Builders of welding lines need an arc welding robot that hangs above large steel frames, where a floor-standing machine would block the crane and the fitters. It is bolted to a carriage on a wall track and welds seams on work turned by a positioner below. Frames vary in width, so the robot must be able to move its own turning centre towards or away from the wall while the carriage stands still.

The buyers choose from a catalogue and connect the robot to their own 400 V cabinet and welding source. It works indoors in spatter and fume, two shifts a day. Power, gas and coolant arrive along the track. The maker is a machine builder that buys its castings and has neither a gear grinder nor a bevel gear machine.

| Target or limit | Value |
|---|---|
| Yearly volume | 150 |
| Payload at the tool face | 10 kg |
| Reach, turning centre to wrist centre | at least 1.8 m |
| Shift of the turning centre | at least 500 mm |
| Turning range about the vertical | at least 300° |
| Speed of the main arm joints, other than the shift | at least 160°/s |
| Repeatability at the wire tip | ±0.2 mm |
| Welding current, continuous | 500 A |
| Robot's mounting centre, from the carriage face | at least 0.8 m |
| Mass on the carriage | at most 600 kg |
| Carriage face | eight M20 threads, at ±226 mm across and ±150 and ±215 mm in height |
| Tool face | ISO 9409-1-50-4-M6 |
| End stops of the main joints | ISO 10218-1; hold the drive's peak torque |
| Works cost | under €45,000 |

---

**Moving the turning centre**

The unusual demand is the 500 mm shift, so I settle it first. A cross slide needs its stroke plus some 350 mm of carriage, about 850 mm of guideway hanging in spatter, with bellows and another cable chain. A longer forearm reaches further but leaves the turning centre where it was. I choose a crank: a vertical axis 7 under the boom carries a second vertical axis, axis 1, at 275 mm. Half a turn moves the centre 550 mm, and everything that moves is a sealed rotary joint.

Axis 1 is also the first joint of a six-axis arm. Axis 2 lies 250 mm out, the pivot arm is 630 mm long, and the wrist centre lies 1,100 mm along a forearm set 240 mm off axis 3. Stretched, that gives 250 + 630 + √(240² + 1,100²) = 2,006 mm.

**What the joints must hold**

Axis 2 is worst with the arm level. I estimate 14 kg for the pivot arm, 46 for the elbow, 15 for the tube, 6 for the wrist and 10 for the payload, at 0.32, 0.65, 1.22, 1.74 and 1.93 m. That is 82 kg m, or about 810 N m. A 10 N m motor through 123:1 at 80% gives 984 N m, and the reducer is rated at 980.

Axes 7 and 1 are vertical and only accelerate. The same masses make about 145 kg m² round axis 1; its 2,350 N m peak brings them to 184°/s in about 0.2 s. An 8 N m motor is enough on both.

I could put the three wrist motors at the wrist. At 1.7 kg each, 1.73 m out instead of 0.62, they would add 5.1 × 9.81 × 1.11 = 56 N m to axis 2, take a third of its margin and crowd the seam. They sit in the elbow's head instead. One turns the tube through a belt, and the other two drive through it by concentric shafts. On each axis a strain wave reducer follows the belts and shaft gears, so their play reaches the joint divided by 32 or more. On axis 6 one more mitre pair comes after the reducer; its play does not move the wire's tip, which lies on that axis. At the bend axis, 10 kg held 200 mm out asks for 20 N m. The torque of axis 6 can add to it through that mitre pair: 8 N m with the load 80 mm off axis 6, so 28 in all against 30 rated.

**Getting the supplies through**

Turning 340° with a hose bundle outside would sweep the work, so harness and welding supply run through the joints. That rules out a motor on the axis. Axes 7, 1 and 2 get hollow cycloidal reducers with the motor beside them, joined by a spur pair. The clear bore is 70 mm at axis 7 and 58 mm at axis 1, for a 54 mm bundle. With 0.6 m of free cable at each axis, 170° of turn is 283° a metre, so the cable must be a 360° torsion type.

For 500 A I take a 550 A water-cooled torch. Its 70 mm² cable lies in the coolant's return hose; at 550 A it carries 7.9 A/mm², too much to leave in still air. If the coolant stopped, the cable could catch fire beside the harness, so a flow switch cuts the welding current. It comes in the robot's box and is fitted in the return at the cooler, with its contact, closed only while coolant flows, in the release of the welding source. It is set to the least flow that the torch's maker allows. The torch hose hangs outside from the wire drive and slides through a guide on the elbow, because it has to follow every wrist posture.

**Castings, plate and price**

The cost limit and 150 a year decide most of the making. Crank, angular base, pivot arm, elbow and tube are A356 sand castings, machined only at their joints, seats, pads and holes. Permanent moulds would need a steel tool for each. The base is ductile iron, since it never swings and its weight costs the drives nothing. The hoods of base and motors and the covers of the pivot arm and wrist motors are vacuum-formed from flame-retardant ABS. Axes 1 and 2 share reducer, gears, cable sleeve and liner.

The spur teeth are hobbed and case hardened but not ground. They need 0.08 mm of backlash on each tooth, and I pay for that in accuracy below. The mitre gears are cut to drawing by a gear maker.

The boom is welded from S355, because a casting about a metre long would need a large pattern. It puts axis 7 at 920 mm from the carriage face. Robot and payload, estimated at 345 kg, make 3.1 kN m there, and the stretched arm adds about 1.8. At the rib the two 10 mm sides are 274 mm high, with a modulus of 2 × 10 × 274²/6 = 250,000 mm³; the 2.7 kN m there gives 11 MPa. Stiffness matters more than strength, so roof, floor, rib and back close the sides into a box against twist. The floor has to be notched for the connectors, which opens the box locally.

**Stops that may bend**

Axes 7, 1, 2 and 3 end on steel pins, with a polyurethane buffer at each contact. At full speed the arm carries ½ × 145 × 3.21² = 750 J round axis 1. A stop that stays elastic would pass a very high force into the aluminium, so the pins are soft S355: they hold the drive's peak torque, but bend in an overrun and are renewed.

On axis 1 the 30 mm pin sees 13 kN at 54 mm, about 265 MPa; the 20 mm pin of axis 3 sees about 325. The 24 mm pins of axes 7 and 2 see about 360 MPa, just over the 345 MPa at which S355 of this thickness yields, but only at the outermost fibre; the whole section yields only at about 1.6 times that moment.

**Assembly and service**

The base is fitted with reducer and motor 7 and bolted under the boom; then come crank, angular base and pivot arm. The elbow is built on a bench. Its motor plate, with three motors and both long shafts, slides in from behind, and the tube goes on from the front. The wrist is a unit on four M5 screws. Motor 7 comes out through the boom's mounting plate, the wrist motors through the opening under the rear cap. Belts are tensioned on the assembled robot, and gauge holes at each joint find its zero.

**Check against the brief**

- Volume, 150: the processes suit three robots a week; the shop's hours for each have to be worked out.
- Payload, 10 kg: met on estimated masses, with 810 of 980 N m used at axis 2 and about 290 of 412 at axis 3, as long as its centre lies within 200 mm of the bend axis and 80 mm of axis 6, whose torque the bend axis bears too.
- Reach: met, 2,006 mm where 1,800 is asked.
- Shift: met, 550 mm against 500.
- Turning range: met, 340° on axes 7 and 1, over the 300° needed.
- Speed: met. Axes 1 and 2 are set for 184°/s and axis 3 for 177°/s, which takes 184 × 123 / 6 = 3,772 and 177 × 126 / 6 = 3,717 rpm. Even 160°/s needs about 3,300 rpm, more than a motor wound for 3,000 gives, so motors 1, 2 and 3 are types that may run at 4,000. With a quarter fewer turns they need at 4,000 rpm the voltage that the slower winding needs at 3,000, and give the same torque for a third more current. Their drivers are therefore for 27 A peak instead of 20, and on axis 3 for 15 instead of 11; motor 7 is of the same type as motor 1 and takes the same driver. They pass their nominal 3,000 rpm only on the short moves between seams, so the nominal torque still holds for their heating.
- Repeatability: to be tested, and the tightest point. Backlash of 0.16 mm at 77 mm radius, divided by 36.75, is 0.14 mm at a wire tip 2.46 m out; axis 7 adds 0.15 mm. Together that is about ±0.15 mm before the reducers' own play and that of axis 2's gears, which the arm's weight mostly holds to one side. If the test fails, the spur pairs must be bought ground.
- Current: the torch is rated 550 A; the heating of the cable is to be tested.
- Mounting centre: met, 920 mm, with 800 as the least.
- Mass: not shown. The estimate of 515 kg, of 600 allowed, has 100 for axis 7, but its reducer and motor weigh 66 and its iron base about 65, before the crank. Every piece has to be weighed from the model.
- Carriage and tool faces: met, with eight holes for M20 at ±226 by ±150 and ±215 mm, and four M6 on a 50 mm circle.
- Stops: to be tested in a crash, including their seats, once the energy that each pin takes up in bending is worked out against the arm's.
- Cost: not costed. Sand castings, formed covers, shared drives and unground teeth serve it; the parts list must be priced before release.
- Two shifts a day in spatter and fume: open. The life of reducers, belts and seals has to be calculated, and the harness, twisted in bends of about three diameters, needs an endurance test.

Other weak spots stay open. The folded arm can strike its own shoulder, and the raised forearm can strike crank, base or boom, so the controller must hold exclusion zones. It must also cap reducer 6 at 6,500 rpm when axes 5 and 6 turn together. The torch hose needs about 3 m of free length and hangs in a loop. The boom's cut edges have to be brushed by hand before painting.

To the buyer: do not weld before the coolant flow switch is fitted and you have seen it cut the current, because of the fire risk. The drivers in your cabinet must give 27 A peak for motors 7, 1 and 2 and 15 A for motor 3, or the arm will lack torque. Please confirm that your controller can hold the exclusion zones and the limit on reducer 6; the arm must not run without them.

design.py (build123d, millimetres) builds the pieces and their assembly, and ends with product, the parts list, where each made piece names the folder of its shop programs. Its other words: bodies: what moves as one, the first standing still; joins: how the copies of a body hold; joints: a tree, each at 0 in the pose drawn; couples: gears, screws, belts and cables; cables: drawn only; order: each copy with the way it comes from, and how far; show: about six seconds of the product at work; stands: false if it is held, hung or bolted down; mounted: what a wall, door or bench holds; yearly: how many are made in a year; spec: the ratings, loads, sizes and flows of such a product; drives: what moves each axis; tools: tool points with their payload; tolerances: datums, sizes and fits that matter, by piece. Part 1 of 6:

FILE: design.py
"""Each link is drawn as if the robot stood upright (z away from the mounting face, x forward, motors toward -y) and is turned over when placed."""

import math
from collections import defaultdict, namedtuple
from contextlib import contextmanager
from functools import cache

from build123d import *


# ---------------------------------------------------------------- how sizes are written

Reducer = namedtuple("Reducer", "flange body carrier seat flange_t length case_screws carrier_screws cord ratio sleeve", defaults=(0,))  # sleeve: the tube through a hollow one
Unit = namedtuple("Unit", "output seat end screws")  # a wrist reducer: z of its output face, of both faces of its ring, and the output's threads
Motor = namedtuple("Motor", "side corner spigot spigot_h screws key shaft_l length boss boss_h end_thread sockets", defaults=((8, 19), ((18, 50), (-18, 20))))  # sockets, power and feedback: across its side, back from its end
Hood = namedtuple("Hood", "motor pillar points rim facets")  # on a motor's end; facets of one half: direction, distance from the axis in the plane of the top, lean
Screws = namedtuple("Screws", "count m circle")
Key = namedtuple("Key", "shaft z width length")  # DIN 6885 A, on the +x side of the shaft
Bearing = namedtuple("Bearing", "bore outside width split")
# A turned piece: steps (diameter, up to z) from start; bevels (diameter, z, across, along) at single corners; grooves (diameters of mouth and root, middle z, width)
Round = namedtuple("Round", "start outside inside edge bevels grooves", defaults=((), 0.5, (), ()))
Teeth = namedtuple("Teeth", "count start end backlash")  # backlash: off each tooth
Pulley = namedtuple("Pulley", "count mouth floor blank")  # its grooves run from the open side to the one flange
Belt = namedtuple("Belt", "large small centres idler width teeth lead", defaults=(0,))  # x runs from the large pulley to the small; lead: to the first tooth
Pin = namedtuple("Pin", "d length free")  # free: what stands out of its seat
Hexagon = namedtuple("Hexagon", "flats start end")
Plug = namedtuple("Plug", "thread socket_h d height length")
Tie = namedtuple("Tie", "at bundle pillar")  # at: the cast wall under its pillar, x along the cables
Pocket = namedtuple("Pocket", "name at shape depth over lead", defaults=(0, 0))  # over: stock cleared above the mouth; lead: chamfer
Holes = namedtuple("Holes", "name at points kind d depth m sunk pitch spot", defaults=(0, 0, 0, 0))  # m: the screw; sunk: depth of its counterbore; spot: a wider one

PITCH = {3: 0.5, 4: 0.7, 5: 0.8, 6: 1, 8: 1.25, 10: 1.5, 12: 1.75, 16: 2, 18: 1.5}
CLEARANCE = {3: 3.4, 4: 4.5, 5: 5.5, 6: 6.6, 8: 9, 10: 11, 12: 13.5, 16: 17.5, 20: 22}
COUNTERBORE = {3: 6.5, 4: 8, 5: 10, 6: 11, 8: 15, 10: 18, 12: 20, 16: 30, 18: 25}
CAP_HEAD = {3: (5.5, 2.5), 4: (7, 3), 5: (8.5, 4), 6: (10, 5), 8: (13, 6), 10: (16, 8), 12: (18, 10), 16: (24, 14), 20: (30, 17)}  # ISO 4762: head, key
CAPTIVE_WASHER = {10: (20, 2.5), 12: (24, 3)}  # ISO 10673, hardened: outside, thickness
KEY_DEPTH = {5: (3, 2.3), 6: (3.5, 2.8)}  # DIN 6885: in the shaft, in the hub
PILLAR = {3: (5.5, 6), 5: (8, 8)}  # hexagon standoffs: across flats, length of the stud


def facing(z, origin=(0, 0, 0), x=None):
    """The plane of a face that looks along z."""
    return Plane(origin, x or ((0, 1, 0) if abs(z[0]) == 1 else (1, 0, 0)), z)


def behind(at, depth):
    """The face that lies depth behind a plane and looks the other way."""
    return Plane(at.origin - at.z_dir * depth, at.x_dir, -at.z_dir)


def moved(at, x=0, y=0, z=0, turn=0):
    return Plane(at.location * Pos(x, y, z) * Rot(0, 0, turn))


def polar(radius, angle, x=0, y=0):
    return x + radius * math.cos(math.radians(angle)), y + radius * math.sin(math.radians(angle))


def bolt_circle(screws):
    return [polar(screws.circle / 2, (k + 0.5) * 360 / screws.count) for k in range(screws.count)]


def four(a, b, x=0, y=0):
    return [(x + a, y - b), (x + a, y + b), (x - a, y + b), (x - a, y - b)]


def disc(d, x=0, y=0):
    """An outline is a belt laid anticlockwise round circles (x, y, radius); a negative radius is a hollow."""
    return [(x, y, d / 2)]


def oblong(width, height, radius, x=0, y=0):
    return [(u, v, radius) for u, v in four(width / 2 - radius, height / 2 - radius, x, y)]


def hexagon(flats):
    return [(*polar(flats / math.sqrt(3), 60 * k), 0) for k in range(6)]


def grown(shape, by):
    return [(x, y, r + by) for x, y, r in shape]


def rounded(corners):
    """The outline of a polygon whose corners (x, y, radius) run anticlockwise."""
    shape = []
    for before, (x, y, r), after in zip(corners[-1:] + corners[:-1], corners, corners[1:] + corners[:1]):
        a, b = (Vector(p[0] - x, p[1] - y).normalized() for p in (before, after))
        centre = Vector(x, y) + (a + b) * (r / abs(a.cross(b).Z))
        shape.append((centre.X, centre.Y, math.copysign(r, b.cross(a).Z)))
    return shape


def symmetric(half):
    return half + [(-x, y, r) for x, y, r in reversed(half) if x]


def tapped(name, at, points, m, depth, sunk=0, pitch=0):
    return Holes(name, at, points, "tapped", m, depth, m, sunk, pitch or PITCH[m])


def clearance(name, at, points, m, depth, sunk=0, spot=0):
    return Holes(name, at, points, "drilled", CLEARANCE[m], depth + 1, m, sunk, spot=spot)


def reamed(name, at, points, d, depth):
    return Holes(name, at, points, "reamed", d, depth)


def jig_reamed(name, at, points, d, depth):
    return Holes(name, at, points, "reamed to its floor", d, depth + 0.5)


def gauge_hole(way, origin, depth=5, kind=jig_reamed):
    """One on each side of a joint; a two-pin gauge enters both only at the axis's zero"""
    return kind("zero gauge", facing(way, origin), [(0, 0)], PIN_D, depth)


def touching(radius, other, distance):
    """The angle between two points at these radii that lie a distance apart."""
    return math.degrees(math.acos((radius**2 + other**2 - distance**2) / (2 * radius * other)))


X, Y, Z = (1, 0, 0), (0, 1, 0), (0, 0, 1)
NX, NY, NZ = (-1, 0, 0), (0, -1, 0), (0, 0, -1)

# ---------------------------------------------------------------- axes

MOUNT_HEIGHT = 1784.5
CRANK_RADIUS = 275  # axis 7 to axis 1
SHOULDER_DROP = 431  # mounting face to the foot of the angular base
AXIS2_X, AXIS2_Z = 250, 365
ARM_LENGTH = 630
TUBE_OFFSET = 240  # axis 3 to axis 4
FOREARM = 1100  # axis 3 to the wrist centre
FLANGE_X = 100
WIRE_TIP_X = 450
ANGLE = {7: -18, 1: 40, 2: 115, 3: -160, 4: 0, 5: -92, 6: 30}
# The controller limits the ranges; just beyond them axes 7, 1, 2 and 3 meet a buffered stop.
# With axis 3 beyond -45 the arm can reach its own shoulder, so it then ends axis 2 sooner: at -60 down to -160, at -50 down to -185, and at -15 for the rest.
# Raised, the forearm can reach shoulder, crank, base and boom, so the controller also keeps elbow, tube, wrist and torch out of a zone round these, and the torch off the tube.
RANGE = {7: (-170, 170), 1: (-170, 170), 2: (-90, 125), 3: (-210, 80), 4: (-179, 179), 5: (-135, 135), 6: (-300, 300)}
OVERRUN = 1  # degrees from the end of a range to its stop, a little more on axis 7
BUFFER, BUFFER_SCREW = (23.2, 32, 16), (16, 20)  # a sleeve (bore, outside, length) stretched over a stop pin or the head of a cap screw
SHORT_STOP_PIN, SMALL_STOP_PIN = Pin(24, 90, 40), Pin(20, 80, 40)  # of axes 7 and 2, and of axis 3; bedded in medium-strength retaining compound
STOP_PIN_WALL = 10  # round their seats
RATING = {  # N m rated, N m peak, degrees a second
    7: (800, 2400, 90),  # the motor's 8 and 24 N m, through 126:1 at 80%
    1: (785, 2350, 184),  # the same, through 123:1
    2: (980, 2450, 184),  # the reducer's limits; the motor's 10 N m give 984
    3: (412, 1029, 177),  # the reducer's limits; the motor's 4.8 N m give 484
    4: (44, 80, 497),  # within the motor's 1.3 N m through 71:1 at 70%, and the belt's pull
    5: (30, 60, 540),  # within the reducer's 33 and 73 N m; 64:1 in all
    6: (15, 25, 528),  # the limits of the spindle's mitre gears; 32:1 in all. Where the speed of axis 5 adds to it, the controller keeps the reducer under 6,500 rpm
}

STOCK = 3  # on the machined faces of castings
DRAFT = 1.5
SLIP = 0.04  # off a spigot
DIAMOND_HEAD = {(4, 10): 3.91, (4, 12): 3.96, (6, 10): 5.94, (8, 20): 7.92, (12, 30): 11.85}  # diamond pins by shank and length
DIAMOND_PRESS = 0.02  # p6, on their shanks
PRESS = 0.011  # the middle of m5 on a shaft and of M7 in a housing
LIGHT_PRESS = 0.006  # k5, under the smallest bearings and those whose outer ring is pressed too
LARGE_BORE_PLAY = 0.08  # in a large pilot that is milled: of a reducer, a clamped bearing or a wrist piece
GLUE_PLAY = 0.08  # off a shaft whose hub is bedded in retaining compound
BOND_PLAY = 0.025  # f7, under a bearing ring that slides on and is bedded in it
SPOT_FACE = 2  # into a cast wall
PIN_D, PIN_L = 4, 12  # small dowels
CORD = 1.5  # of the O-rings on motors and sleeves
O_RING_CHAMFER, O_RING_CENTRE = 1.35, 0.4  # in cords: the ring is squeezed by 21% in its three-cornered groove
O_RING_GROOVE = {1: (0.8, 1.4), 1.5: (1.2, 2)}  # by the cord: depth from the face that it seals, and width


def ring_groove(ring, sealed_d, z, side=-1):
    """The groove for an O-ring that bears on a bore, or with side 1 on a shaft."""
    depth, width = O_RING_GROOVE[ring[1]]
    return sealed_d, sealed_d + 2 * side * depth, z, width


MODULE = 2
SHEET = 3
PLATE = 2
BEND_OUTSIDE = 2.5  # the outer radius of a bend, in thicknesses

# ---------------------------------------------------------------- bought drives

REDUCER_7 = Reducer(346, 286, 250, 50, 24, 100, Screws(16, 12, 316), Screws(18, 12, 180), 2, 34.86, 80)
REDUCER_12 = Reducer(250, 214, 184, 42, 20, 72, Screws(14, 10, 233), Screws(12, 12, 150), 2, 36.75, 68)
REDUCER_3 = Reducer(159, 133, 108, 36, 16, 62, Screws(16, 6, 146), Screws(9, 10, 80), 1.5, 126)
PILOT = 4  # depth to which a carrier enters its link
DOWEL_D, DOWEL_L = 8, 20
GEAR_Z, WALL_Z, MOTOR_Z = 14, 31, 54  # behind a hollow reducer: centre gear, motor wall, motor flange
CASE_SKIN = 6  # the gear room begins so far behind the reducer, which keeps the holes of the case screws blind
GREASE_PLUG = (8, 1, 8)  # DIN 906: thread, pitch, length

MAIN_MOTOR = Motor(130, 166, 110, 5, Screws(4, 8, 145), Key(22, -26, 6, 20), 40, 235, 70, 25)
TURNING_MOTOR = MAIN_MOTOR._replace(length=190, boss_h=4)  # axes 7 and 1
ELBOW_MOTOR = Motor(115, 150, 95, 5, Screws(4, 8, 130), Key(19, -26, 6, 20), 40, 188, 56, 2, sockets=((0, 91), (0, 63)))
WRIST_MOTOR = Motor(60, 79, 50, 3, Screws(4, 5, 70), Key(14, -21, 5, 14), 30, 125, 14, 1, (5, 12))
MOTOR_FLANGE_T, MOTOR_COLLAR = 12, 12
END_CAP_SCREW, END_CAP_PITCH = 4, (0.2, 0.41)  # sunk in the end of the large motors; half pitches, in sides
MOTOR_PLUG = Plug(17, 8, 24, 16, 52)  # M17 x 1 circular connectors
SMALL_SOCKETS = [(0, 17), (0, -17)]  # on the end of a wrist motor
SMALL_PLUG = Plug(12, 8, 13, 19, 34)  # M12 x 1
WAVE_RATIO = 50  # of the three strain wave reducers; one more where the circular spline is the output
COUPLING_D, COUPLING_L, COUPLING_HUB, JAW_L, JAW_DEPTH, SPIDER_T = 30, 50, 18.5, 12, 7.5, 12  # jaw coupling, size 14
BELT_PITCH, BELT_BACK, BELT_LAND, BELT_TOOTH = 3, 0.8, 0.38, (1.84, 1.15)  # HTD 3M: back and land from the pitch line, width and height of a tooth
GROOVE_D, GROOVE_DEPTH = 2, 1.28  # in an HTD 3M pulley

BEARINGS = {
    "698": Bearing(8, 19, 6, 11.5),
    "6701": Bearing(12, 18, 4, 14.2),
    "6901": Bearing(12, 24, 6, 15.8),
    "6802": Bearing(15, 24, 5, 17.9),
    "6902": Bearing(15, 28, 7, 20),
    "6903": Bearing(17, 30, 7, 21.2),
    "6806": Bearing(30, 42, 7, 34),
    "6808": Bearing(40, 52, 7, 44),
}
SEAT_D = {size: b.outside - PRESS for size, b in BEARINGS.items()}
PINION_WASHER, PULLEY_WASHER, SPINDLE_WASHER = (9, 28, 3), (5.5, 18, 2), (4.3, 16, 1.5)  # bore, outside, thickness
INPUT_GEAR_SEAT, INPUT_GEAR_END = -47, -104  # from the flange of motor 3
SLEEVE_SEAL, SWING_SEAL, SPINDLE_SEAL = {68: (68, 90, 10), 80: (80, 100, 10)}, (70, 78, 5), (20, 30, 5)  # DIN 3760: shaft, bore, width
CROSS_SEAL, INPUT_SEAL = (18, 24, 3), (15, 21, 3)  # narrow lip seals, which part the wrist's grease from its belts
CIRCLIP_GROOVE, SMALL_CIRCLIP_GROOVE, CIRCLIP_T = (31.4, 1.3), (29.4, 1.3), 1.2  # DIN 472, 30 x 1.2 and 28 x 1.2
SEAL_GRIP = 0.2  # a seal's rubber jacket is so much larger than its bore
TIE_STRAP, TIE_HEAD, TIE_EYE = (4.8, 1.3), (10.6, 5.6, 8), (5.3, 1.9)  # cable tie with screw eye: width, thickness; box; hole, thickness
HARNESS_D, TRUNK_D, BUNDLE_D = 37, 27, 54  # round six cables, round two, round the six and the welding supply
TOOTHED_WASHER = (5.3, 10, 0.6)  # DIN 6798, drawn pressed flat and without its teeth
EARTH_LUG = (5.3, 8.5, 1.7, 4.8, 15.8)  # hole, palm, thickness, barrel, length from the hole

# ---------------------------------------------------------------- gearing of axes 7, 1 and 2


def tip_d(teeth):
    return MODULE * (teeth.count + 2)


def centres(a, b):
    return MODULE * (a.count + b.count) / 2


# The teeth stay as hobbed, under a thin case and with backlash for the quench, as this shop has no gear grinder; their play reaches the joint divided by 35
PINION_TEETH = Teeth(23, -41, -25, 0.08)
PINION = Round(PINION_TEETH.start, [(tip_d(PINION_TEETH), PINION_TEETH.end), (38, -MOTOR_COLLAR)], [(MAIN_MOTOR.key.shaft, -MOTOR_COLLAR)])
CENTRE_TEETH, CENTRE_7_TEETH = Teeth(77, 0, 14, 0.08), Teeth(83, 0, 14, 0.08)
GEAR_WEB = 7
SLEEVE_FLANGE_T, SLEEVE_WALL, SLEEVE_LEAD = 4, 3, (2, 7.5)  # the lead-in opens the seal's lip
Hollow = namedtuple("Hollow", "bore flange tube screws grease port")  # the sleeve's bore and flange, the input tube, its gear screws, the grease plugs by the motor, the one behind the carrier
HOLLOW = {
    r: Hollow(r.sleeve - 2 * SLEEVE_WALL, r.sleeve + 24, r.sleeve + 12, Screws(6, 6, r.sleeve + 32), [(10, y), (10, -y)], (port, 0)) for r, y, port in ((REDUCER_12, 56, 58), (REDUCER_7, 66, -64))
}
# Grease is pumped in at the lower plug and through the whole reducer, and leaves with the air at the upper one.
GREASE_WAY_D, PORT_RING, PORT_RECESS = 7, (10, CORD), (13, 1.15)  # through the carrier; the O-ring under it, and its recess
CENTRE_GEAR, CENTRE_GEAR_7 = (
    Round(0, [(tip_d(t), t.end)], [(h.tube, GEAR_WEB), (h.screws.circle + 14, t.end)]) for t, h in zip((CENTRE_TEETH, CENTRE_7_TEETH), HOLLOW.values())
)
CENTRE_GEAR_HOLES = {r: clearance("gear screws", Plane.XY.offset(GEAR_WEB), bolt_circle(h.screws), h.screws.m, GEAR_WEB + 2) for r, h in HOLLOW.items()}
SLEEVE, SLEEVE_7 = (
    Round(0.1 - SLEEVE_FLANGE_T, [(h.flange - 0.1, 0), (r.sleeve, r.length + MOTOR_Z)], [(h.bore, r.length + MOTOR_Z)], 0.3, [(r.sleeve, r.length + MOTOR_Z, *SLEEVE_LEAD)])
    for r, h in HOLLOW.items()
)
# An acetal liner with a flared mouth keeps the cables off sleeve and casting; its collar is caught under the sleeve's flange
LINER_WALL, LINER_PLAY, LINER_COLLAR, LINER_FLARE = 2, 0.2, 2.5, (7, 20)


def liner(r):
    bore, start, seat, end = HOLLOW[r].bore - 2 * LINER_WALL, -HUB_WALL - 1, -SLEEVE_FLANGE_T, r.length + MOTOR_Z + 5
    steps = [(r.sleeve + 8, seat - LINER_COLLAR), (r.sleeve + 14, seat), (HOLLOW[r].bore, end)]
    return Round(start, [(d - LINER_PLAY, z) for d, z in steps], [(bore, end)], 0.3, [(bore, start, *LINER_FLARE), (bore, end, 1, 4)])


def motor_plane(joint, reducer, teeth, turn):
    return moved(joint, centres(PINION_TEETH, teeth), 0, reducer.length + MOTOR_Z, turn)


def case_seat(r, joint):
    """What a housing needs for a reducer's case. A joint's plane lies on the carrier's face and looks toward the motor."""
    seat = behind(joint, -r.seat)
    return [
        Pocket("reducer seat", seat, disc(r.flange + 4), 0, STOCK + 1),
        Pocket("reducer bore F8 with O-ring chamfer", seat, disc(r.body + LARGE_BORE_PLAY), r.length - r.seat + 3, lead=O_RING_CHAMFER * r.cord),
        tapped("reducer case screws", seat, bolt_circle(r.case_screws), r.case_screws.m, 2 * r.case_screws.m + 4),
    ]


def motor_seat(m, at):
    return [
        Pocket("motor seat", at, oblong(m.side + 4, m.side + 4, 18), 0, STOCK + 4),
        Pocket("motor spigot H7 with O-ring chamfer", at, disc(m.spigot + SLIP), m.spigot_h + 1, lead=O_RING_CHAMFER * CORD),
        tapped("motor screws", at, bolt_circle(m.screws), m.screws.m, 15),
    ]


def motor_wall(r, joint):
    return joint.offset(r.length + MOTOR_Z + STOCK)


def grease_holes(r, joint):
    return tapped("grease fill and vent", motor_wall(r, joint), HOLLOW[r].grease, GREASE_PLUG[0], MOTOR_Z - WALL_Z + 2 * STOCK, pitch=GREASE_PLUG[1])


def grease_port(r, joint):
    return tapped("grease port of the output side", behind(joint, HUB_WALL), [HOLLOW[r].port], GREASE_PLUG[0], HUB_WALL + 1, SPOT_FACE, GREASE_PLUG[1])


def pillar_hole(at):
    return tapped("pillar", at, [(0, 0)], 5, 12, SPOT_FACE)


def buffer_holes(at, points=((0, 0),), sunk=0):
    m, length = BUFFER_SCREW
    return tapped("stop buffer", at, points, m, sunk + length + 3, sunk)._replace(spot=BUFFER[1] + 2)


def pin_seat(pin, mouth):
    return Pocket("stop pin seat H8", mouth, disc(pin.d), pin.length - pin.free)


def tie_loop(bundle):
    """The centre (y, z) of a tie's loop, from the seat of its eye."""
    return bundle / 2 + TIE_HEAD[1] + TIE_EYE[0], (bundle + TIE_STRAP[1] + TIE_HEAD[2]) / 2


def through_tie(tie, along):
    return tie.at.offset(tie.pillar - SPOT_FACE).from_local_coords((along, *tie_loop(tie.bundle)))


def seal_seat(r, joint):
    _, bore, width = SLEEVE_SEAL[r.sleeve]
    return Pocket("seal bore H8", behind(joint, -r.length - WALL_Z), disc(bore), width + 1, 1, 0.8)


def carrier_seat(r, joint):
    """What a link needs to sit on a reducer's carrier."""
    cuts = [
        Pocket("carrier pilot F8", joint.offset(PILOT), disc(r.carrier + LARGE_BORE_PLAY), PILOT, lead=0.8),
        reamed("carrier dowel", joint, [(r.carrier_screws.circle / 2, 0)], DOWEL_D, DOWEL_L / 2),
    ]
    if r.sleeve:
        cuts += [
            Pocket("sleeve recess with O-ring chamfer", joint, disc(HOLLOW[r].flange), SLEEVE_FLANGE_T, lead=O_RING_CHAMFER * CORD),
            Pocket("liner recess", joint.offset(-SLEEVE_FLANGE_T), disc(r.sleeve + 14), LINER_COLLAR),
            Pocket("cable way", joint.offset(-SLEEVE_FLANGE_T - LINER_COLLAR), disc(r.sleeve + 8), HUB_WALL - SLEEVE_FLANGE_T - LINER_COLLAR + 1),
            Pocket("O-ring recess of the grease port", joint, disc(PORT_RECESS[0], *HOLLOW[r].port), PORT_RECESS[1]),
            grease_port(r, joint),
        ]
    return cuts + [carrier_holes(r, joint)]


def carrier_holes(r, joint):
    """The spot faces take hardened washers, which keep the screws' preload under 180 MPa on the casting."""
    m = r.carrier_screws.m
    return clearance("carrier screws", behind(joint, HUB_WALL), bolt_circle(r.carrier_screws), m, HUB_WALL, SPOT_FACE, CAPTIVE_WASHER[m][0] + 1)


HUB_WALL, HUB_CORE_D = 22, 54  # under a carrier, and the cored cable way in it

# ---------------------------------------------------------------- boom (z up from the mounting face, y toward the track)

BOOM_W, BOOM_T = 400, 10
BOOM_BACK_Y, BOOM_KINK_Y, BOOM_TOP, BOOM_SLOPE = 900, 160, 240, 17
BOOM_BOTTOM = (BOOM_KINK_Y - BOOM_BACK_Y) * math.tan(math.radians(BOOM_SLOPE))
MOUNT_D, MOUNT_T, MOUNT_TOP = 510, 25, 24.6  # the underside is ground flat
MOUNT_SHAPE = symmetric([(0, 0, MOUNT_D / 2), (BOOM_W / 2 + 3, BOOM_KINK_Y - 5, 0), (BOOM_W / 2 - BOOM_T + 3, BOOM_KINK_Y - 1, -4), (BOOM_W / 2 - BOOM_T - 1, 400, 0)])
MOUNT_OPENING = symmetric([(136, -40, 40), (136, 50, 40), (110, 110, 40)])  # motor 7, harness and brake board are changed through it
MOUNT_HOOD, MOUNT_HOOD_H, MOUNT_HOOD_EDGE, MOUNT_HOOD_DRAFT = oblong(368, 260, 45, 0, 30), 135, 16, 3  # shuts the base against dust and drips
MOUNT_HOOD_RIM, MOUNT_HOOD_POINTS = oblong(378, 304, 0, 0, 30), four(165, 141, 0, 30) + four(55, 141, 0, 30)
GASKET_T, GASKET_GAP = 3, 2  # foam under the rim, free and squeezed
SUPPLY_D, SUPPLY_EYE, SUPPLY_Z = 35, 44, 118  # the welding supply in its sheath, the holes for its grommets, its height along the boom
MOUNT_HOOD_EYE = Plane(facing(Y, (0, MOUNT_HOOD[1][1] + MOUNT_HOOD[1][2], 0)).location * Rot(MOUNT_HOOD_DRAFT, 0, 0) * Pos(0, MOUNT_TOP + GASKET_GAP - SUPPLY_Z))
MOUNT_HOOD_HOLES = [clearance("hood screws", Plane.XY.offset(SHEET), MOUNT_HOOD_POINTS, 5, SHEET), Holes("supply", MOUNT_HOOD_EYE, [(0, 0)], "drilled", SUPPLY_EYE, SHEET + 1)]
GASKET_OPENING = grown(MOUNT_HOOD, -6)
BOOM_SIDE = [(-140, MOUNT_TOP, 0), (BOOM_KINK_Y, MOUNT_TOP, 0), (BOOM_KINK_Y, 0, 0), (BOOM_BACK_Y, BOOM_BOTTOM, 0), (BOOM_BACK_Y, BOOM_TOP, 0), (20, BOOM_TOP, 0)]
BOOM_HOLE = disc(150, 770, -10)
TOW_Y, TOW_W, TOW_L, TOW_ANGLE = 620, 80, 370, 60  # the arm that tows the track's cable chain
TOW_FOOT = TOW_W / 2 / math.sin(math.radians(TOW_ANGLE))
TOW_ARM = rounded([(-TOW_FOOT, 0, 0), (TOW_FOOT, 0, 0), *((*polar(TOW_L + 30, TOW_ANGLE, x), 10) for x in (TOW_FOOT, -TOW_FOOT))])
TOW_POINTS = [polar(along, TOW_ANGLE) for along in (TOW_L, TOW_L - 50)]
BOOM_FLOOR, BOOM_FLOOR_L = Plane(Pos(0, BOOM_KINK_Y, 0) * Rot(-BOOM_SLOPE, 0, 0) * Pos(0, 130, 0)), 640
BOOM_FLOOR_SHAPE = symmetric([(0, 190, -85), (85, 0, 0), (BOOM_W / 2 - BOOM_T, 0, 0), (BOOM_W / 2 - BOOM_T, BOOM_FLOOR_L, 0)])
BOOM_RIB_Y, BOOM_RIB_H = 270, 190
BOOM_RIB = oblong(BOOM_W - 2 * BOOM_T, BOOM_RIB_H, 0, 0, BOOM_RIB_H / 2)
BOOM_RIB_HOLE = oblong(200, 90, 40, 0, BOOM_RIB_H / 2)
BOOM_ROOF_L = BOOM_BACK_Y - BOOM_RIB_Y + 2 * BOOM_T
BOOM_ROOF = oblong(BOOM_W - 2 * BOOM_T, BOOM_ROOF_L, 0, 0, -BOOM_ROOF_L / 2)  # closes the box against twist
BACK_PLATE, BACK_PLATE_T = oblong(500, 490, 10), 20
BACK_PLATE_HOLE = oblong(260, 170, 50, 0, -110)  # for the cables from the track
BACK_PLATE_POINTS = four(226, 215) + four(226, 150)

# ---------------------------------------------------------------- base

BASE_FLANGE_D, BASE_FLANGE_T, BASE_D, BASE_H = 480, 25, 388, 205
BASE_SCREWS = Screws(8, 16, 440)
BASE_DOWEL, BASE_DOWELS = (12, 30), [(x * BASE_SCREWS.circle / 2, 0) for x in (1, -1)]
STOP_7_R, STOP_7_ANGLE = 212, 135  # a pin in a rib of the base; at zero the buffer on the crank stands opposite
STOP_7_PIN = SHORT_STOP_PIN._replace(free=50)
STOP_RIB, STOP_RIB_H = [(*polar(r, STOP_7_ANGLE), STOP_7_PIN.d / 2 + STOP_PIN_WALL) for r in (BASE_D / 2 - 10, STOP_7_R)], BASE_H - 1 - STOP_7_PIN.free
STOP_7_SEAT = pin_seat(STOP_7_PIN, moved(Plane.XY, *polar(STOP_7_R, STOP_7_ANGLE), STOP_RIB_H))
BASE_ROOM_D, BASE_GEAR_ROOM_D = 364, 354
BASE_LEDGE = 40  # under reducer 7; the holes of its screws end blind in it
BOX_W, BOX_H, BOX_Y, BOX_WALL, BOX_PLATE_T = 134, 178, 262, 13, 4  # connector box
JOINT_7 = facing(NZ, (0, 0, BASE_H + 6))
MOTOR_7 = motor_plane(JOINT_7, REDUCER_7, CENTRE_7_TEETH, -90)
BOX_FACE = facing(Y, (0, BOX_Y, BOX_H / 2))
BOX_POINTS = four(59, 72)
CONNECTOR_POINTS = [(26, 0), (-26, 0)]  # axes 7 and 2 and the feedback of axes 3 to 6; their power, axis 1, brake supply and earth
CONNECTOR_CUTOUT, CONNECTOR_SCREWS = (35, 86), (16, 51.5)  # Han 16 B bulkhead housing: cut-out, half pitches of its M4 screws
BOX_PLATE, CONNECTOR_OPENINGS = oblong(BOX_W - 2, BOX_H - 8, 6), [oblong(*CONNECTOR_CUTOUT, 2, x, y) for x, y in CONNECTOR_POINTS]
CONNECTOR_HOLES = [p for x, y in CONNECTOR_POINTS for p in four(*CONNECTOR_SCREWS, x, y)]
CONNECTOR_DEPTH, CONNECTOR_H, HOOD_H = 14, 28, 95
BOARD_W, BOARD_L, BOARD_T, STANDOFF_H = 70, 116, 1.6, 8
BOARD_POINTS = four(BOARD_W / 2 - 4, BOARD_L / 2 - 4)
BOARD_SOCKETS = [(17, 38)] + [(26, 15 * k - 7) for k in range(2, -3, -1)]  # supply, then brakes 7, 1, 2, 3 and 4 to 6
BOARD_HOLES = tapped("board standoffs", moved(motor_wall(REDUCER_7, JOINT_7), -100), BOARD_POINTS, 3, 10, SPOT_FACE)
BOARD = BOARD_HOLES.at.offset(STANDOFF_H - BOARD_HOLES.sunk)
BASE_TIE = Tie(moved(motor_wall(REDUCER_7, JOINT_7), -tie_loop(HARNESS_D)[0], -160, turn=-90), HARNESS_D, 12)  # at the mouth of the connector box
EARTH_PILLAR = 20
BASE_STUD = moved(motor_wall(REDUCER_7, JOINT_7), -75, -100, turn=-55)
NAME_FACE = Plane(facing(NX, (-BOX_W / 2 - 2, 222, -STOCK), NY).location * Rot(-1, 0, 0) * Pos(0, BOX_H / 2 + 10))  # on the box's drafted side
NAME_SHAPE, NAME_POINTS = oblong(56, 100, 3), four(23, 45)
RATING_PLATE_Z, RATING_PLATE_ANGLES, RATING_PLATE_T, BARREL_DRAFT = (80, 148), (-48, -28), 0.5, 1  # on the barrel
LIFTING_POINTS = [polar(BASE_SCREWS.circle / 2, angle) for angle in (45, 225, 270, 315)]  # between the mounting screws
BASE_HOLES = clearance("mounting screws", Plane.XY.offset(BASE_FLANGE_T), bolt_circle(BASE_SCREWS), BASE_SCREWS.m, BASE_FLANGE_T + STOCK)
BASE_FOOTPRINT = [(0, 0, BASE_FLANGE_D / 2 + 3), (-62, 4 - BOX_Y, 14), (62, 4 - BOX_Y, 14)]
BASE_CUTS = [
    Pocket("mounting face", facing(NZ), BASE_FOOTPRINT, 0, STOCK + 1),
    *motor_seat(MAIN_MOTOR, MOTOR_7),
    BOARD_HOLES,
    pillar_hole(BASE_TIE.at),
    pillar_hole(BASE_STUD),
    *case_seat(REDUCER_7, JOINT_7),
    seal_seat(REDUCER_7, JOINT_7),
    STOP_7_SEAT,
]
BASE_JIG_HOLES = [
    BASE_HOLES,
    jig_reamed("dowels", facing(NZ).offset(STOCK), BASE_DOWELS, BASE_DOWEL[0], BASE_DOWEL[1] / 2 + STOCK),
    tapped("threads for lifting eyes", BASE_HOLES.at, LIFTING_POINTS, BASE_SCREWS.m, BASE_FLANGE_T + STOCK + 5),
    tapped("connector plate screws", BOX_FACE, BOX_POINTS, 5, 12),
    tapped("name plate screws", NAME_FACE, NAME_POINTS, 3, 7),
    grease_holes(REDUCER_7, JOINT_7),
    gauge_hole(NX, (-BASE_D / 2, 0, BASE_H - 15), 9),
]
MOUNT_HOLES = [tapped("base screws", facing(NZ), bolt_circle(BASE_SCREWS), BASE_SCREWS.m, MOUNT_T + 4), jig_reamed("dowels", facing(NZ), BASE_DOWELS, BASE_DOWEL[0], BASE_DOWEL[1] / 2)]
MOUNT_HOOD_THREADS = tapped("hood screws", Plane.XY.offset(MOUNT_TOP), MOUNT_HOOD_POINTS, 5, 10)

# ---------------------------------------------------------------- eccentric crank (z as in the base)

CRANK_SHAPE = [(0, 0, 192), (CRANK_RADIUS, 0, 164)]
CRANK_TOP, CRANK_PARTING, CRANK_BOTTOM, CRANK_EDGE, CRANK_WALL = 210, 325, 385, 20, 10
CRANK_SLOPE_X, CRANK_SLOPE = 145, 14
CRANK_JOINT_1 = facing(Z, (CRANK_RADIUS, 0, SHOULDER_DROP - REDUCER_12.seat))
CRANK_PADS = (REDUCER_7.carrier + 16, REDUCER_12.carrier + 16)
LOWER_OPENING_D, LOWER_LID_D, LOWER_LID_SUNK = 236, 264, 6
LOWER_LID_POINTS = bolt_circle(Screws(6, 5, 250))
LOWER_LID = Plane.XY.offset(CRANK_BOTTOM - LOWER_LID_SUNK)
UPPER_OPENING_D, UPPER_LID_D = 200, 238
UPPER_LID_POINTS = [polar(111, a) for a in range(-120, 121, 60)]
CRANK_SLOPE_FACE = Plane(facing(NZ, (CRANK_SLOPE_X, 0, CRANK_TOP)).location * Rot(0, CRANK_SLOPE, 0))
UPPER_LID = moved(CRANK_SLOPE_FACE, (CRANK_RADIUS - CRANK_SLOPE_X) / math.cos(math.radians(CRANK_SLOPE)), 0, -2)
CRANK_TIE = Tie(moved(behind(JOINT_7, HUB_WALL), 95, -tie_loop(BUNDLE_D)[0]), BUNDLE_D, 35)  # the only tie between axes 7 and 1
CRANK_STUD = moved(behind(JOINT_7, HUB_WALL), 0, -62)
BUFFER_7 = moved(JOINT_7, *polar(STOP_7_R, 180 - STOP_7_ANGLE), PILOT)
BUFFER_7_PAD = [(*polar(r, STOP_7_ANGLE - 180), 20) for r in (STOP_7_R - 30, STOP_7_R)]
STOP_1_ANGLE, STOP_1_R = -140, 182
STOP_SEAT_D, STOP_SEAT_L, STOP_PIN_D, STOP_PIN_L = 44, 60, 30, 56
STOP_PIN = Round(-STOP_SEAT_L, [(STOP_SEAT_D - SLIP, 0), (STOP_PIN_D, STOP_PIN_L), (CAP_HEAD[BUFFER_SCREW[0]][0], STOP_PIN_L + BUFFER[2])], bevels=[(STOP_PIN_D, 0, 3, 10)])
STOP_1 = moved(moved(Plane.XY, CRANK_RADIUS, 0, CRANK_BOTTOM + 0.5, STOP_1_ANGLE), STOP_1_R)
STOP_KEEPER = tapped("keeper of the stop pin", STOP_1, [(27.5, 0)], 5, 14)  # its washer laps the pin's shoulder
STOP_1_PAD = [(0, 0, 32), (*STOP_KEEPER.points[0], 11)]
STOP_1_BOSS = [(STOP_1.origin.X, STOP_1.origin.Y + y, 38) for y in (0, -50)]  # it runs into the flank
CRANK_JIG_HOLES = [
    gauge_hole(NX, (-CRANK_SHAPE[0][2], 0, CRANK_TOP + 35), 7),
    gauge_hole(X, (CRANK_RADIUS + CRANK_SHAPE[1][2], 0, CRANK_BOTTOM - 30), 6),
    tapped("accessory thread", facing((*polar(1, -10), 0), (CRANK_RADIUS, 0, CRANK_PARTING + 15), Z).offset(CRANK_SHAPE[1][2]), [(0, 0)], 6, 5),
]
CRANK_CUTS = [
    Pocket("face at axis 7", JOINT_7.offset(PILOT), disc(CRANK_PADS[0] + 4), 0, STOCK + 1),
    Pocket("stop pin pad", STOP_1, grown(STOP_1_PAD, 5), 0, STOCK + 1),
    Pocket("face at axis 1", CRANK_JOINT_1.offset(PILOT), disc(CRANK_PADS[1] + 4), 0, STOCK + 1),
    *carrier_seat(REDUCER_7, JOINT_7),
    *carrier_seat(REDUCER_12, CRANK_JOINT_1),
    pillar_hole(CRANK_TIE.at),
    pillar_hole(CRANK_STUD),
    Pocket("buffer pad", JOINT_7.offset(PILOT), [(x, -y, r + 3) for x, y, r in BUFFER_7_PAD], 0, STOCK + 1),
    buffer_holes(BUFFER_7),
    Pocket("stop pin seat H8", STOP_1, disc(STOP_SEAT_D), STOP_SEAT_L, lead=0.5),
    STOP_KEEPER,
    Pocket("lower lid recess", Plane.XY.offset(CRANK_BOTTOM), disc(LOWER_LID_D + 1), LOWER_LID_SUNK, 1),
    tapped("lower lid screws", LOWER_LID, LOWER_LID_POINTS, 5, 14),
    Pocket("upper lid seat", UPPER_LID, disc(UPPER_LID_D + 1), 0, STOCK),
    tapped("upper lid screws", UPPER_LID, UPPER_LID_POINTS, 5, 14),
    tapped("threads for the transport lock", facing(NY, (0, -172, CRANK_PARTING - 12)), [(215, 0), (275, 0)], 10, 24, 9),
]

# ---------------------------------------------------------------- bright ring and angular base

RING_D, RING_H, RING_GAP, RING_EDGE = 316, 44, 0.3, 1
RING_HOLES = clearance("reducer case screws", facing(NZ, (0, 0, -RING_H + 12)), bolt_circle(REDUCER_12.case_screws), REDUCER_12.case_screws.m, 12)
RING_WASHER = (18, 2.5)  # ISO 10673, small series: no wider one clears the reducer
RING_GAUGE = gauge_hole(X, (RING_D / 2, 0, -RING_H / 2))
RING_CUTS = [
    Pocket("flange recess", Plane.XY.offset(-RING_GAP), disc(REDUCER_12.flange + 0.2), REDUCER_12.flange_t - RING_GAP, lead=0.8),
    Pocket("bore", Plane.XY.offset(-REDUCER_12.flange_t), disc(REDUCER_12.body + 2), 13),
    Pocket("room for the screw heads", facing(NZ, (0, 0, -RING_H)), disc(REDUCER_12.flange + 20), 12),
]

SHOULDER_HALF, SHOULDER_EDGE, SHOULDER_WALL, SHOULDER_REAR = 135, 40, 13, -185
BARREL_R = 160
SHOULDER_SHAPE = [(-138, 87, 47), (100, 105, 60), (AXIS2_X, AXIS2_Z, BARREL_R), (-172, 562, -300), (-138, 165, 47)]
FOOT_H, FOOT_SCOOP = 90, [(-170, -10), (170, -10), (170, 20), (122, 90), (-122, 90), (-170, 20)]
FOOT_HOLLOW = [(260, -10), (296, -10), (294, 19), (288, 23), (262, 23)]
FOOT_NOTCH = [(-10, 50, 5), (10, 50, 5), (0, 72, 8)]
FOOT_LUG, FOOT_LUG_H, FOOT_LUG_TIP, FOOT_LUG_BLEND = moved(Plane.XY, 0, 0, STOP_1.origin.Z + STOP_PIN_L - SHOULDER_DROP, STOP_1_ANGLE + 180), 40, 198, 20  # meets the stop pin
FOOT_LUG_HALF = STOP_1_R * math.sin(math.radians(180 - RANGE[1][1] - OVERRUN)) - BUFFER[1] / 2
FOOT_LUG_ROOT = math.sqrt((RING_D / 2 - 1 + FOOT_LUG_BLEND) ** 2 - (FOOT_LUG_HALF + FOOT_LUG_BLEND) ** 2)
FOOT_LUG_SIDE = [(FOOT_LUG_TIP - 5, FOOT_LUG_HALF - 5, 5), (FOOT_LUG_ROOT, FOOT_LUG_HALF + FOOT_LUG_BLEND, -FOOT_LUG_BLEND), (RING_D / 2 - 8, FOOT_LUG_HALF + FOOT_LUG_BLEND, 0)]
FOOT_LUG_SHAPE = FOOT_LUG_SIDE + [(x, -y, r) for x, y, r in reversed(FOOT_LUG_SIDE)]
MOTOR_ROOM = [(AXIS2_X, AXIS2_Z, BARREL_R - SHOULDER_WALL), (112, 312, 52), (78, 112, 34), (106, 114, 36)]
BAY_HALF = 104
WEB_LINE = [(32, 87), (50, 400)]
BAY = rounded([(-172, 87, 5), (*WEB_LINE[0], 5), (*WEB_LINE[1], 0), (-172, 260, 0)])
TRIANGLE, TRIANGLE_HALF = [(-112, 162, 6), (8, 164, 8), (16, 256, 8)], 118  # cored out of the flanks from inside
TRIANGLE_RECESS = [(-140, 142, 6), (8, 152, 16), (16, 258, 13), (-134, 152, 6)]
BACK_HOLE = oblong(66, 52, 25, 112, -20)
WEB_HOLE = oblong(76, 84, 34, -20, 240)
JOINT_GAP_Y, ARM_FACE_Y = 148, 150  # the housings end and the pivot arm begins
MOTOR_2_ANGLE = 225
JOINT_1 = facing(Z, (0, 0, -REDUCER_12.seat), NX)
JOINT_2 = moved(facing(NY, (AXIS2_X, ARM_FACE_Y + PILOT, AXIS2_Z)), turn=MOTOR_2_ANGLE)
MOTOR_1 = motor_plane(JOINT_1, REDUCER_12, CENTRE_TEETH, -90)
MOTOR_2 = motor_plane(JOINT_2, REDUCER_12, CENTRE_TEETH, 0)
GEAR_ROOM_D = 240
WINDOW_HALF, WINDOW_BLEND = [(66, 79, 18), (127, 24, 18)], 8  # on motor 2; the window follows its hood
WINDOW = [(AXIS2_X, AXIS2_Z, 97)] + [(p.X, p.Z, r) for x, y, r in [(x, -y, r) for x, y, r in WINDOW_HALF] + WINDOW_HALF[::-1] for p in [MOTOR_2.from_local_coords((x, y))]]
MARK_FACE = facing(Z, (AXIS2_X, 85, AXIS2_Z + BARREL_R + 1))
MARK_SHAPE, MARK_SLOT, MARK_POINTS = oblong(56, 70, 3), [(0, 0, 1.5), (0, 28, 1.5)], [(18, 0), (-18, 0)]
FEEDER_FACE = facing(NX, (SHOULDER_REAR - 1, 0, 130))
FEEDER_FACE_POINTS = four(30, 22)
SHOULDER_TIE = Tie(moved(motor_wall(REDUCER_12, JOINT_2), -tie_loop(TRUNK_D)[0], 47, turn=-90), TRUNK_D, 50)
WEB_LEAN = math.degrees(math.atan2(WEB_LINE[1][0] - WEB_LINE[0][0], WEB_LINE[1][1] - WEB_LINE[0][1]))
WEB_FACE = Plane(facing(NX, (WEB_LINE[0][0], 0, WEB_LINE[0][1]), NY).location * Rot(-WEB_LEAN, 0, 0))
SUPPLY_TIE = Tie(moved(WEB_FACE, 84, 201, SPOT_FACE, 20), HARNESS_D, 50)  # holds the welding supply where it leaves the bay
STOP_2_R, BUFFER_2_ANGLE, LUG_D, LUG_TOP = 176, 35, 20, JOINT_GAP_Y - 1  # two buffered pins on the arm, a lug for each on the far flank
STOP_2_GAP = BUFFER_2_ANGLE + OVERRUN + touching(STOP_2_R, STOP_2_R, (BUFFER[1] + LUG_D) / 2)
STOP_2_LUGS = [
    [(*polar(r, 90 - end - side * (STOP_2_GAP + lean), AXIS2_X, AXIS2_Z), d / 2) for r, lean, d in ((STOP_2_R, 0, LUG_D), (BARREL_R - 10, 14, 2 * LUG_D))]
    for end, side in zip(RANGE[2], (-1, 1))
]
SHOULDER_CUTS = [
    Pocket("face at axis 2", facing(Y, (AXIS2_X, JOINT_GAP_Y, AXIS2_Z)), disc(2 * BARREL_R), 0, STOCK + 1),
    *case_seat(REDUCER_12, JOINT_2),
    seal_seat(REDUCER_12, JOINT_2),
    grease_holes(REDUCER_12, JOINT_2),
    *motor_seat(MAIN_MOTOR, MOTOR_2),
    pillar_hole(SHOULDER_TIE.at),
    Pocket("foot", facing(NZ), disc(RING_D + 4), 0, STOCK + 1),
    *case_seat(REDUCER_12, JOINT_1)[1:],
    seal_seat(REDUCER_12, JOINT_1),
    grease_holes(REDUCER_12, JOINT_1),
    *motor_seat(MAIN_MOTOR, MOTOR_1),
    Pocket("zero mark pad", moved(MARK_FACE, 0, -20), oblong(84, 156, 12), 0, 2 * STOCK),
    tapped("zero mark screws", MARK_FACE, MARK_POINTS, 4, 9),
    Pocket("wire drive pad", facing(Z, FEEDER_FACE.origin).offset(37), oblong(32, 116, 11, -16), 74),
    tapped("wire drive bracket screws", FEEDER_FACE, FEEDER_FACE_POINTS, 8, 17),
    pillar_hole(SUPPLY_TIE.at),
]
HOOD_EDGE = 10  # hoods and covers are vacuum-formed
MAIN_HOOD = Hood(MAIN_MOTOR, 35, four(50, 24), Plane.XY.offset(148), [(0, 130, 6), (0, 102, 40), (48, 106, 6), (48, 84, 35), (90, 82, 6), (90, 62, 35), (180, 103, 5), (180, 76, 40)])

# ---------------------------------------------------------------- pivot arm

ARM_SHAPE = [(0, 0, 140), (0, ARM_LENGTH, 108)]
ARM_PARTING_Y, ARM_SIDE_DRAFT, ARM_EDGE, ARM_WALL = 165, 9, 14, 8
ARM_BACK = [(262, -200, 0), (262, 190, 60), (232, 280, 60), (218, 530, 200), (218, 800, 0)]  # outer face: y, z, radius
ARM_PANEL, ARM_PANEL_DEPTH = rounded(symmetric([(82, 165, 14), (62, 500, 14)])), 4
ARM_RIBS = [215, 240, 265]

ARM_JOINT_2, ARM_JOINT_3 = (facing(NY, (0, ARM_FACE_Y + PILOT, z)) for z in (0, ARM_LENGTH))
Cover = namedtuple("Cover", "at shape opening points height dome")
HUB_COVER = Cover(facing(Y, (0, 263, 0), Z), [(0, 0, 110), (105, -85, 24), (105, 85, 24)], 180, [polar(97, a) for a in (100, 180, 260)] + [(112, -92), (112, 92)], 20, [(0, 0, 89), (88, -52, 32), (88, 52, 32)])
ELBOW_COVER = Cover(facing(Y, (0, 219, ARM_LENGTH), NZ), [(0, 0, 86), (72, -58, 30), (72, 58, 30)], 124, [polar(75, a) for a in (130, 230)] + [(86, -72), (86, 72)], 26, [(0, 0, 67), (62, -40, 30), (62, 40, 30)])
COVER_EDGE, COVER_DRAFT = 14, 12
LOOP_R = 91  # the harness loops round reducer 3 at this radius
ARM_TIE = Tie(moved(behind(ARM_JOINT_2, HUB_WALL), -tie_loop(TRUNK_D)[0], -50, turn=-90), TRUNK_D, 20)
ARM_STUD = moved(behind(ARM_JOINT_2, HUB_WALL), -52, 10, turn=-90)
FACE_RING, FACE_GROOVE = (50, 3), (52, 4, 2.3)  # O-ring under carrier 3; middle diameter, width and depth of its groove
STOP_3_R, STOP_3_ANGLE = 142, 35  # one pin in the elbow's far flank, two buffers on a rib of the arm
STOP_3_GAP = OVERRUN + touching(STOP_3_R, STOP_3_R, (BUFFER[1] + SMALL_STOP_PIN.d) / 2)
ARM_BUFFERS = buffer_holes(
    ARM_JOINT_2.offset(PILOT - STOCK), [polar(STOP_3_R, STOP_3_ANGLE - end - side * STOP_3_GAP, 0, ARM_LENGTH) for end, side in zip(RANGE[3], (-1, 1))]
)._replace(depth=BUFFER_SCREW[1] + 6)
BUFFER_RIB = [(2 * x - u, 2 * y - v, 19) for (x, y), (u, v) in (ARM_BUFFERS.points, ARM_BUFFERS.points[::-1])]  # inside, from flank to flank
STOP_2_BEND, STOP_2_WELL_DEPTH = 5, SHORT_STOP_PIN.free - BUFFER[2]  # each pin of axis 2 has a well, in which it can bend so many degrees round the axis
STOP_2_WELLS = [[(*polar(STOP_2_R, 90 + side * (BUFFER_2_ANGLE - bend)), SHORT_STOP_PIN.d / 2 + 1) for bend in (0, STOP_2_BEND)] for side in (-1, 1)]
STOP_2_POINTS = [well[0][:2] for well in STOP_2_WELLS]
STOP_2_SEATS = [pin_seat(SHORT_STOP_PIN, moved(ARM_BUFFERS.at, x, y, -STOP_2_WELL_DEPTH)) for x, y in STOP_2_POINTS]
STOP_2_BOSS_R = 25  # the bosses join the arm's face, back and flank
STOP_2_BOSSES = [[(x + side * shift, y + 3, STOP_2_BOSS_R) for shift in (-10, 30)] for side, (x, y) in zip((1, -1), STOP_2_POINTS)]
BUFFER_PADS = STOP_2_POINTS + ARM_BUFFERS.points
ZERO_BOSS, ZERO_BOSS_D = (30, -111), 17  # on the elbow's barrel
ARM_GAUGES = [gauge_hole(NY, (x, ARM_BUFFERS.at.origin.Y, z), 4, reamed) for x, z in ((0, BARREL_R + 5), (ZERO_BOSS[0], ARM_LENGTH + ZERO_BOSS[1]))]  # over the zero plate's slot; in line with the boss
HARNESS_SLOT, SOFT_SHEET = oblong(76, 24, 11.5, 0, 1 - LOOP_R), 10
SLOT_GROMMET, SLOT_GROMMET_EYE = grown(HARNESS_SLOT, 0.5), [(-23, 1 - LOOP_R, 7), (13.5, -LOOP_R, 8)]
ARM_CUTS = [
    Pocket("face at axis 2", ARM_JOINT_2.offset(PILOT), disc(2 * ARM_SHAPE[0][2]), 0, STOCK + 1),
    Pocket("face at axis 3", ARM_JOINT_3.offset(PILOT), disc(2 * ARM_SHAPE[1][2]), 0, STOCK + 1),
    *carrier_seat(REDUCER_12, ARM_JOINT_2),
    *carrier_seat(REDUCER_3, ARM_JOINT_3),
    Pocket("harness slot", ARM_JOINT_3.offset(PILOT), HARNESS_SLOT, 13),
    *(Pocket("buffer pad", ARM_BUFFERS.at, disc(BUFFER[1] + 6, *point), 0, STOCK + 1) for point in BUFFER_PADS),
    *(Pocket("stop pin well", ARM_BUFFERS.at, well, STOP_2_WELL_DEPTH, 1) for well in STOP_2_WELLS),
    *STOP_2_SEATS,
    ARM_BUFFERS,
    *ARM_GAUGES,
    pillar_hole(ARM_TIE.at),
    pillar_hole(ARM_STUD),
    *(Pocket("cover seat", c.at, grown(c.shape, 3), 0, STOCK + 1) for c in (HUB_COVER, ELBOW_COVER)),
    *(tapped("cover screws", c.at, c.points, 5, 15) for c in (HUB_COVER, ELBOW_COVER)),
]

# ---------------------------------------------------------------- wrist drives in the elbow (turned pieces: z is the elbow's x)

# Shafts, belts and mitre gears run at motor speed and each reducer comes last, so their play reaches the joint divided by 32 or more.
PLATE_X, PLATE_T = 25, 10  # front face of the motor plate
SHAFT_START = PLATE_X - PLATE_T + MOTOR_COLLAR
LAY_Z = 118
NOSE_BOSS_X, NOSE_X, NOSE_END = 150, 168, 221
ROLL_BELT = Belt(64, 45, TUBE_OFFSET - LAY_Z, (94, 23.2), 9, 137)  # axis 4
BEND_BELT = Belt(64, 32, 71.9, None, 9, 97)  # axis 5
MOTOR_SLIDE = 2
BELT_LEVEL = 10.5  # of the middle of either belt over the face that it runs along
IDLER, IDLER_THROW = BEARINGS["698"], 1.5  # an eccentric under each idler in the wrist sets the belt's tension, and its screw clamps it
# The eccentric of axis 4 reaches through the nose cover: a socket spanner turns it from the front, and a set screw in the lobe's side locks it
ROLL_THROW, ECCENTRIC_D, ECCENTRIC_SEAT, ECCENTRIC_NECK, ECCENTRIC_WELL = 2, 16, 50, 12, (18, 7)
BEND_DRIVE_ANGLE = -58
DRIVE_AT = {4: (0, LAY_Z), 5: polar(BEND_BELT.centres, BEND_DRIVE_ANGLE, 0, TUBE_OFFSET), 6: (0, TUBE_OFFSET)}  # y, z
ROLL_BELT_FACE = facing(NX, (NOSE_BOSS_X, 0, TUBE_OFFSET), NZ)
BEND_BELT_FACE = moved(Plane.YZ, *DRIVE_AT[6], PLATE_X, BEND_DRIVE_ANGLE)
ROLL_ECCENTRIC = moved(ROLL_BELT_FACE, ROLL_BELT.idler[0] - ROLL_THROW, ROLL_BELT.idler[1])
LONG_ECCENTRIC = Round(NOSE_BOSS_X - NOSE_END, [(ECCENTRIC_NECK - 0.2, -ECCENTRIC_SEAT), (ECCENTRIC_D - SLIP, 4)], edge=0.1)
ECCENTRIC_HEX = Hexagon(10, LONG_ECCENTRIC.start, LONG_ECCENTRIC.start + ECCENTRIC_WELL[1])
# Hollow strain wave reducer of axis 4, size 32: the nose cover holds its case, and its ring carries the tube on its own sealed crossed roller bearing
ROLL_CASE_X, ROLL_RING_X, TUBE_START = 165, 184, 205
ROLL_BEARING_W, ROLL_CASE_THREAD = 14, 12
ROLL_CASE_PILOT, ROLL_CASE_D, ROLL_RING_D, TUBE_PILOT, TUBE_PILOT_L = 88, 115, 147, 105, 7
ROLL_CASE_SCREWS, TUBE_SCREWS, ROLL_INPUT_SCREWS = Screws(12, 5, 100), Screws(12, 5, 132), Screws(6, 4, 45)
ROLL_INPUT = Round(149, [(54, 157), (45, 214.5)], [(36, 214.5)])


def pitch_r(count):
    return count * BELT_PITCH / math.tau


def pulley_d(count):
    return round(2 * (pitch_r(count) - BELT_LAND), 2)


def idler_hole(belt, at):
    return tapped("idler screw", at, [(belt.idler[0] - IDLER_THROW, belt.idler[1])], 3, 10)


# ---------------------------------------------------------------- elbow housing

ELBOW_R, NOSE_R, NOSE_Z, LOBE_R = 113, 88, 230, 60  # the nose lies off axis 4, so that its back runs on into the tube
HEAD_HALF, HEAD_TOP, HEAD_EDGE, HEAD_BLEND = 112, 322, 6, 8
REAR_LEAN, REAR_STOCK = 10, 5  # the stock covers the draft as well
REAR_FACE = Plane(facing(NX, (-98, 0, 0), NY).location * Rot(REAR_LEAN, 0, 0))
HEAD_REAR = [(REAR_FACE.origin.X - REAR_STOCK - z * math.tan(math.radians(REAR_LEAN)), z, r) for z, r in ((HEAD_TOP, 12), (-40, 12))]
HEAD_SIDE = rounded([(92, -55, 12), (138, 105, 150), (102, 215, 200), (25, 290, 150), (-45, HEAD_TOP, 30), *HEAD_REAR])
FLANK_Z, FLANK_ANGLE = 150, 8
HEAD_FLANK = [(HEAD_HALF, FLANK_Z, 200), (*polar(125, 90 + FLANK_ANGLE, HEAD_HALF, FLANK_Z), 80), (50, 360, 0)]  # y, z, radius
SLANT_Z, SLANT_ANGLE = 104, 25  # the face round motor 3
HEAD_SLANT = [(-HEAD_HALF, SLANT_Z, 30), (*polar(260, SLANT_ANGLE - 90, -HEAD_HALF, SLANT_Z), 0)]
HEAD_ROOM_SIDE = rounded([(-100, 104, 6), (122, 104, 6), (92, 210, 100), (20, 281, 100), (-47, 311, 20), (-136, 311, 6)])
HEAD_ROOM_FRONT = rounded(symmetric([(102, 90, 0), (102, 150, 100), (84, 272, 70), (50, 336, 0)]))
NOSE_BORE, LOBE_ROOM_X = 148, 127
BULKHEAD_X, BULKHEAD_T = PLATE_X + 1, 14  # with the motor plate it parts the wrist motors and their leads from the belts
ELBOW_POCKET = [(0, 0, 102), (90, 74, 22), (-78, 74, 22)]
ELBOW_WINDOW, ELBOW_LIP = rounded(symmetric([(31, -88, 20), (88, -41, 20), (95, 54, 20), (63, 89, 12)])), 8  # under the hood of motor 3
LOOP_ROOM, LOOP_ROOM_Y, LOOP_WALL = (162, 203), 37, 6  # diameters, floor and wall of the ring-shaped room for the harness
GREASE_ROOM_Y, GREASE_3_POINTS = 48, [(66, 0), (-66, 0)]  # floor behind reducer 3; fill and drain on either side of its motor
LOOP_EXIT = [(*polar(LOOP_R, a), 9.5) for a in (172, 190, 208)]
TROUGH_W, TROUGH_WALL, TROUGH_TOP = 16, 1.5, JOINT_GAP_Y - 0.5  # a smooth lining of that room, on which the loop rolls
CABLE_WINDOW = oblong(114, 82, 10, -41, -61)  # from the motor pocket into the head
MOTOR_4_ROOM = oblong(64, 68, 6, 0, LAY_Z)
DRIVE_OPENING = [(*DRIVE_AT[4], 17), (26, 139, -8), (64, 155, 8), (64, 203, 8), (*DRIVE_AT[6], 35)]
REAR_OPENING = rounded(symmetric([(81, 108, 10), (81, 256, 20), (54, 291, 12)]))
PLATE_SHAPE = rounded(symmetric([(30, 86, 8), (30, 122, 11), (74, 122, 12), (74, 246, 20), (46, 278, 12)]))
PLATE_POINTS = [(50, 137), (52, 244), (-52, 244), (-50, 137)]
PLATE_DOWELS = [(40, 261), (-40, 261)]
PLATE_PADS = [[(*point, 9) for point in points] for points in (PLATE_POINTS[:1], [PLATE_POINTS[1], PLATE_DOWELS[0]], [PLATE_POINTS[2], PLATE_DOWELS[1]], PLATE_POINTS[3:])]
PLATE_REAR = facing(NX, (PLATE_X - PLATE_T, 0, 0), NY)
DISTRIBUTOR_AT, DISTRIBUTOR_SIZE, DISTRIBUTOR_POINTS = (52, 190), (26, 56, 40), [(0, 34), (0, -34)]
DISTRIBUTOR = moved(PLATE_REAR, *DISTRIBUTOR_AT)
DISTRIBUTOR_PORTS = {axis: [(-7, 16 * (axis - 5) + y, DISTRIBUTOR_SIZE[2]) for y in (4, -4)] for axis in DRIVE_AT}  # power, feedback
WRIST_MOTORS = {axis: moved(PLATE_REAR, -y, z) for axis, (y, z) in DRIVE_AT.items()}
PLATE_HOLES = clearance("plate screws", PLATE_REAR, PLATE_POINTS, 6, PLATE_T)
NUT_PLATE, NUT_PLATE_T, NUT_PLATE_HOLE = oblong(WRIST_MOTOR.side, WRIST_MOTOR.side, 5), 4, disc(40)  # takes the screws of motor 5 in front of the plate
SLOTS = [(0, 0, WRIST_MOTOR.spigot + 0.1)] + [(x, y, CLEARANCE[WRIST_MOTOR.screws.m]) for x, y in bolt_circle(WRIST_MOTOR.screws)]
PLATE_CUTS = [
    *(Pocket("spigot bore H7", WRIST_MOTORS[axis], disc(WRIST_MOTOR.spigot), PLATE_T + 0.5, lead=0.5) for axis in (4, 6)),
    *(Pocket("slot for motor 5", WRIST_MOTORS[5], [(x + shift, y, d / 2) for shift in (-MOTOR_SLIDE, MOTOR_SLIDE)], PLATE_T + 0.5) for x, y, d in SLOTS),
    *(tapped("motor screws", WRIST_MOTORS[axis], bolt_circle(WRIST_MOTOR.screws), WRIST_MOTOR.screws.m, PLATE_T + 2) for axis in (4, 6)),
    PLATE_HOLES,
    reamed("dowels", PLATE_REAR, PLATE_DOWELS, PIN_D, PLATE_T + 1),
    tapped("distributor screws", DISTRIBUTOR, DISTRIBUTOR_POINTS, 4, PLATE_T + 2),
]
JOINT_3 = facing(NY, (0, ARM_FACE_Y + PILOT, 0), Z)
MOTOR_3 = facing(NY, (0, 32, 0), Z)
ELBOW_HOOD_RIM = Plane(Pos(SLANT_Z, 0, MOTOR_3.origin.Y + HEAD_HALF) * Rot(0, -SLANT_ANGLE, 0)).offset(1.5)
ELBOW_HOOD = Hood(ELBOW_MOTOR, 20, four(42, 22), ELBOW_HOOD_RIM, [(0, 57, 30), (45, 76, 28), (100, 64, 17), (140, 72, 9), (180, 72, 9)])
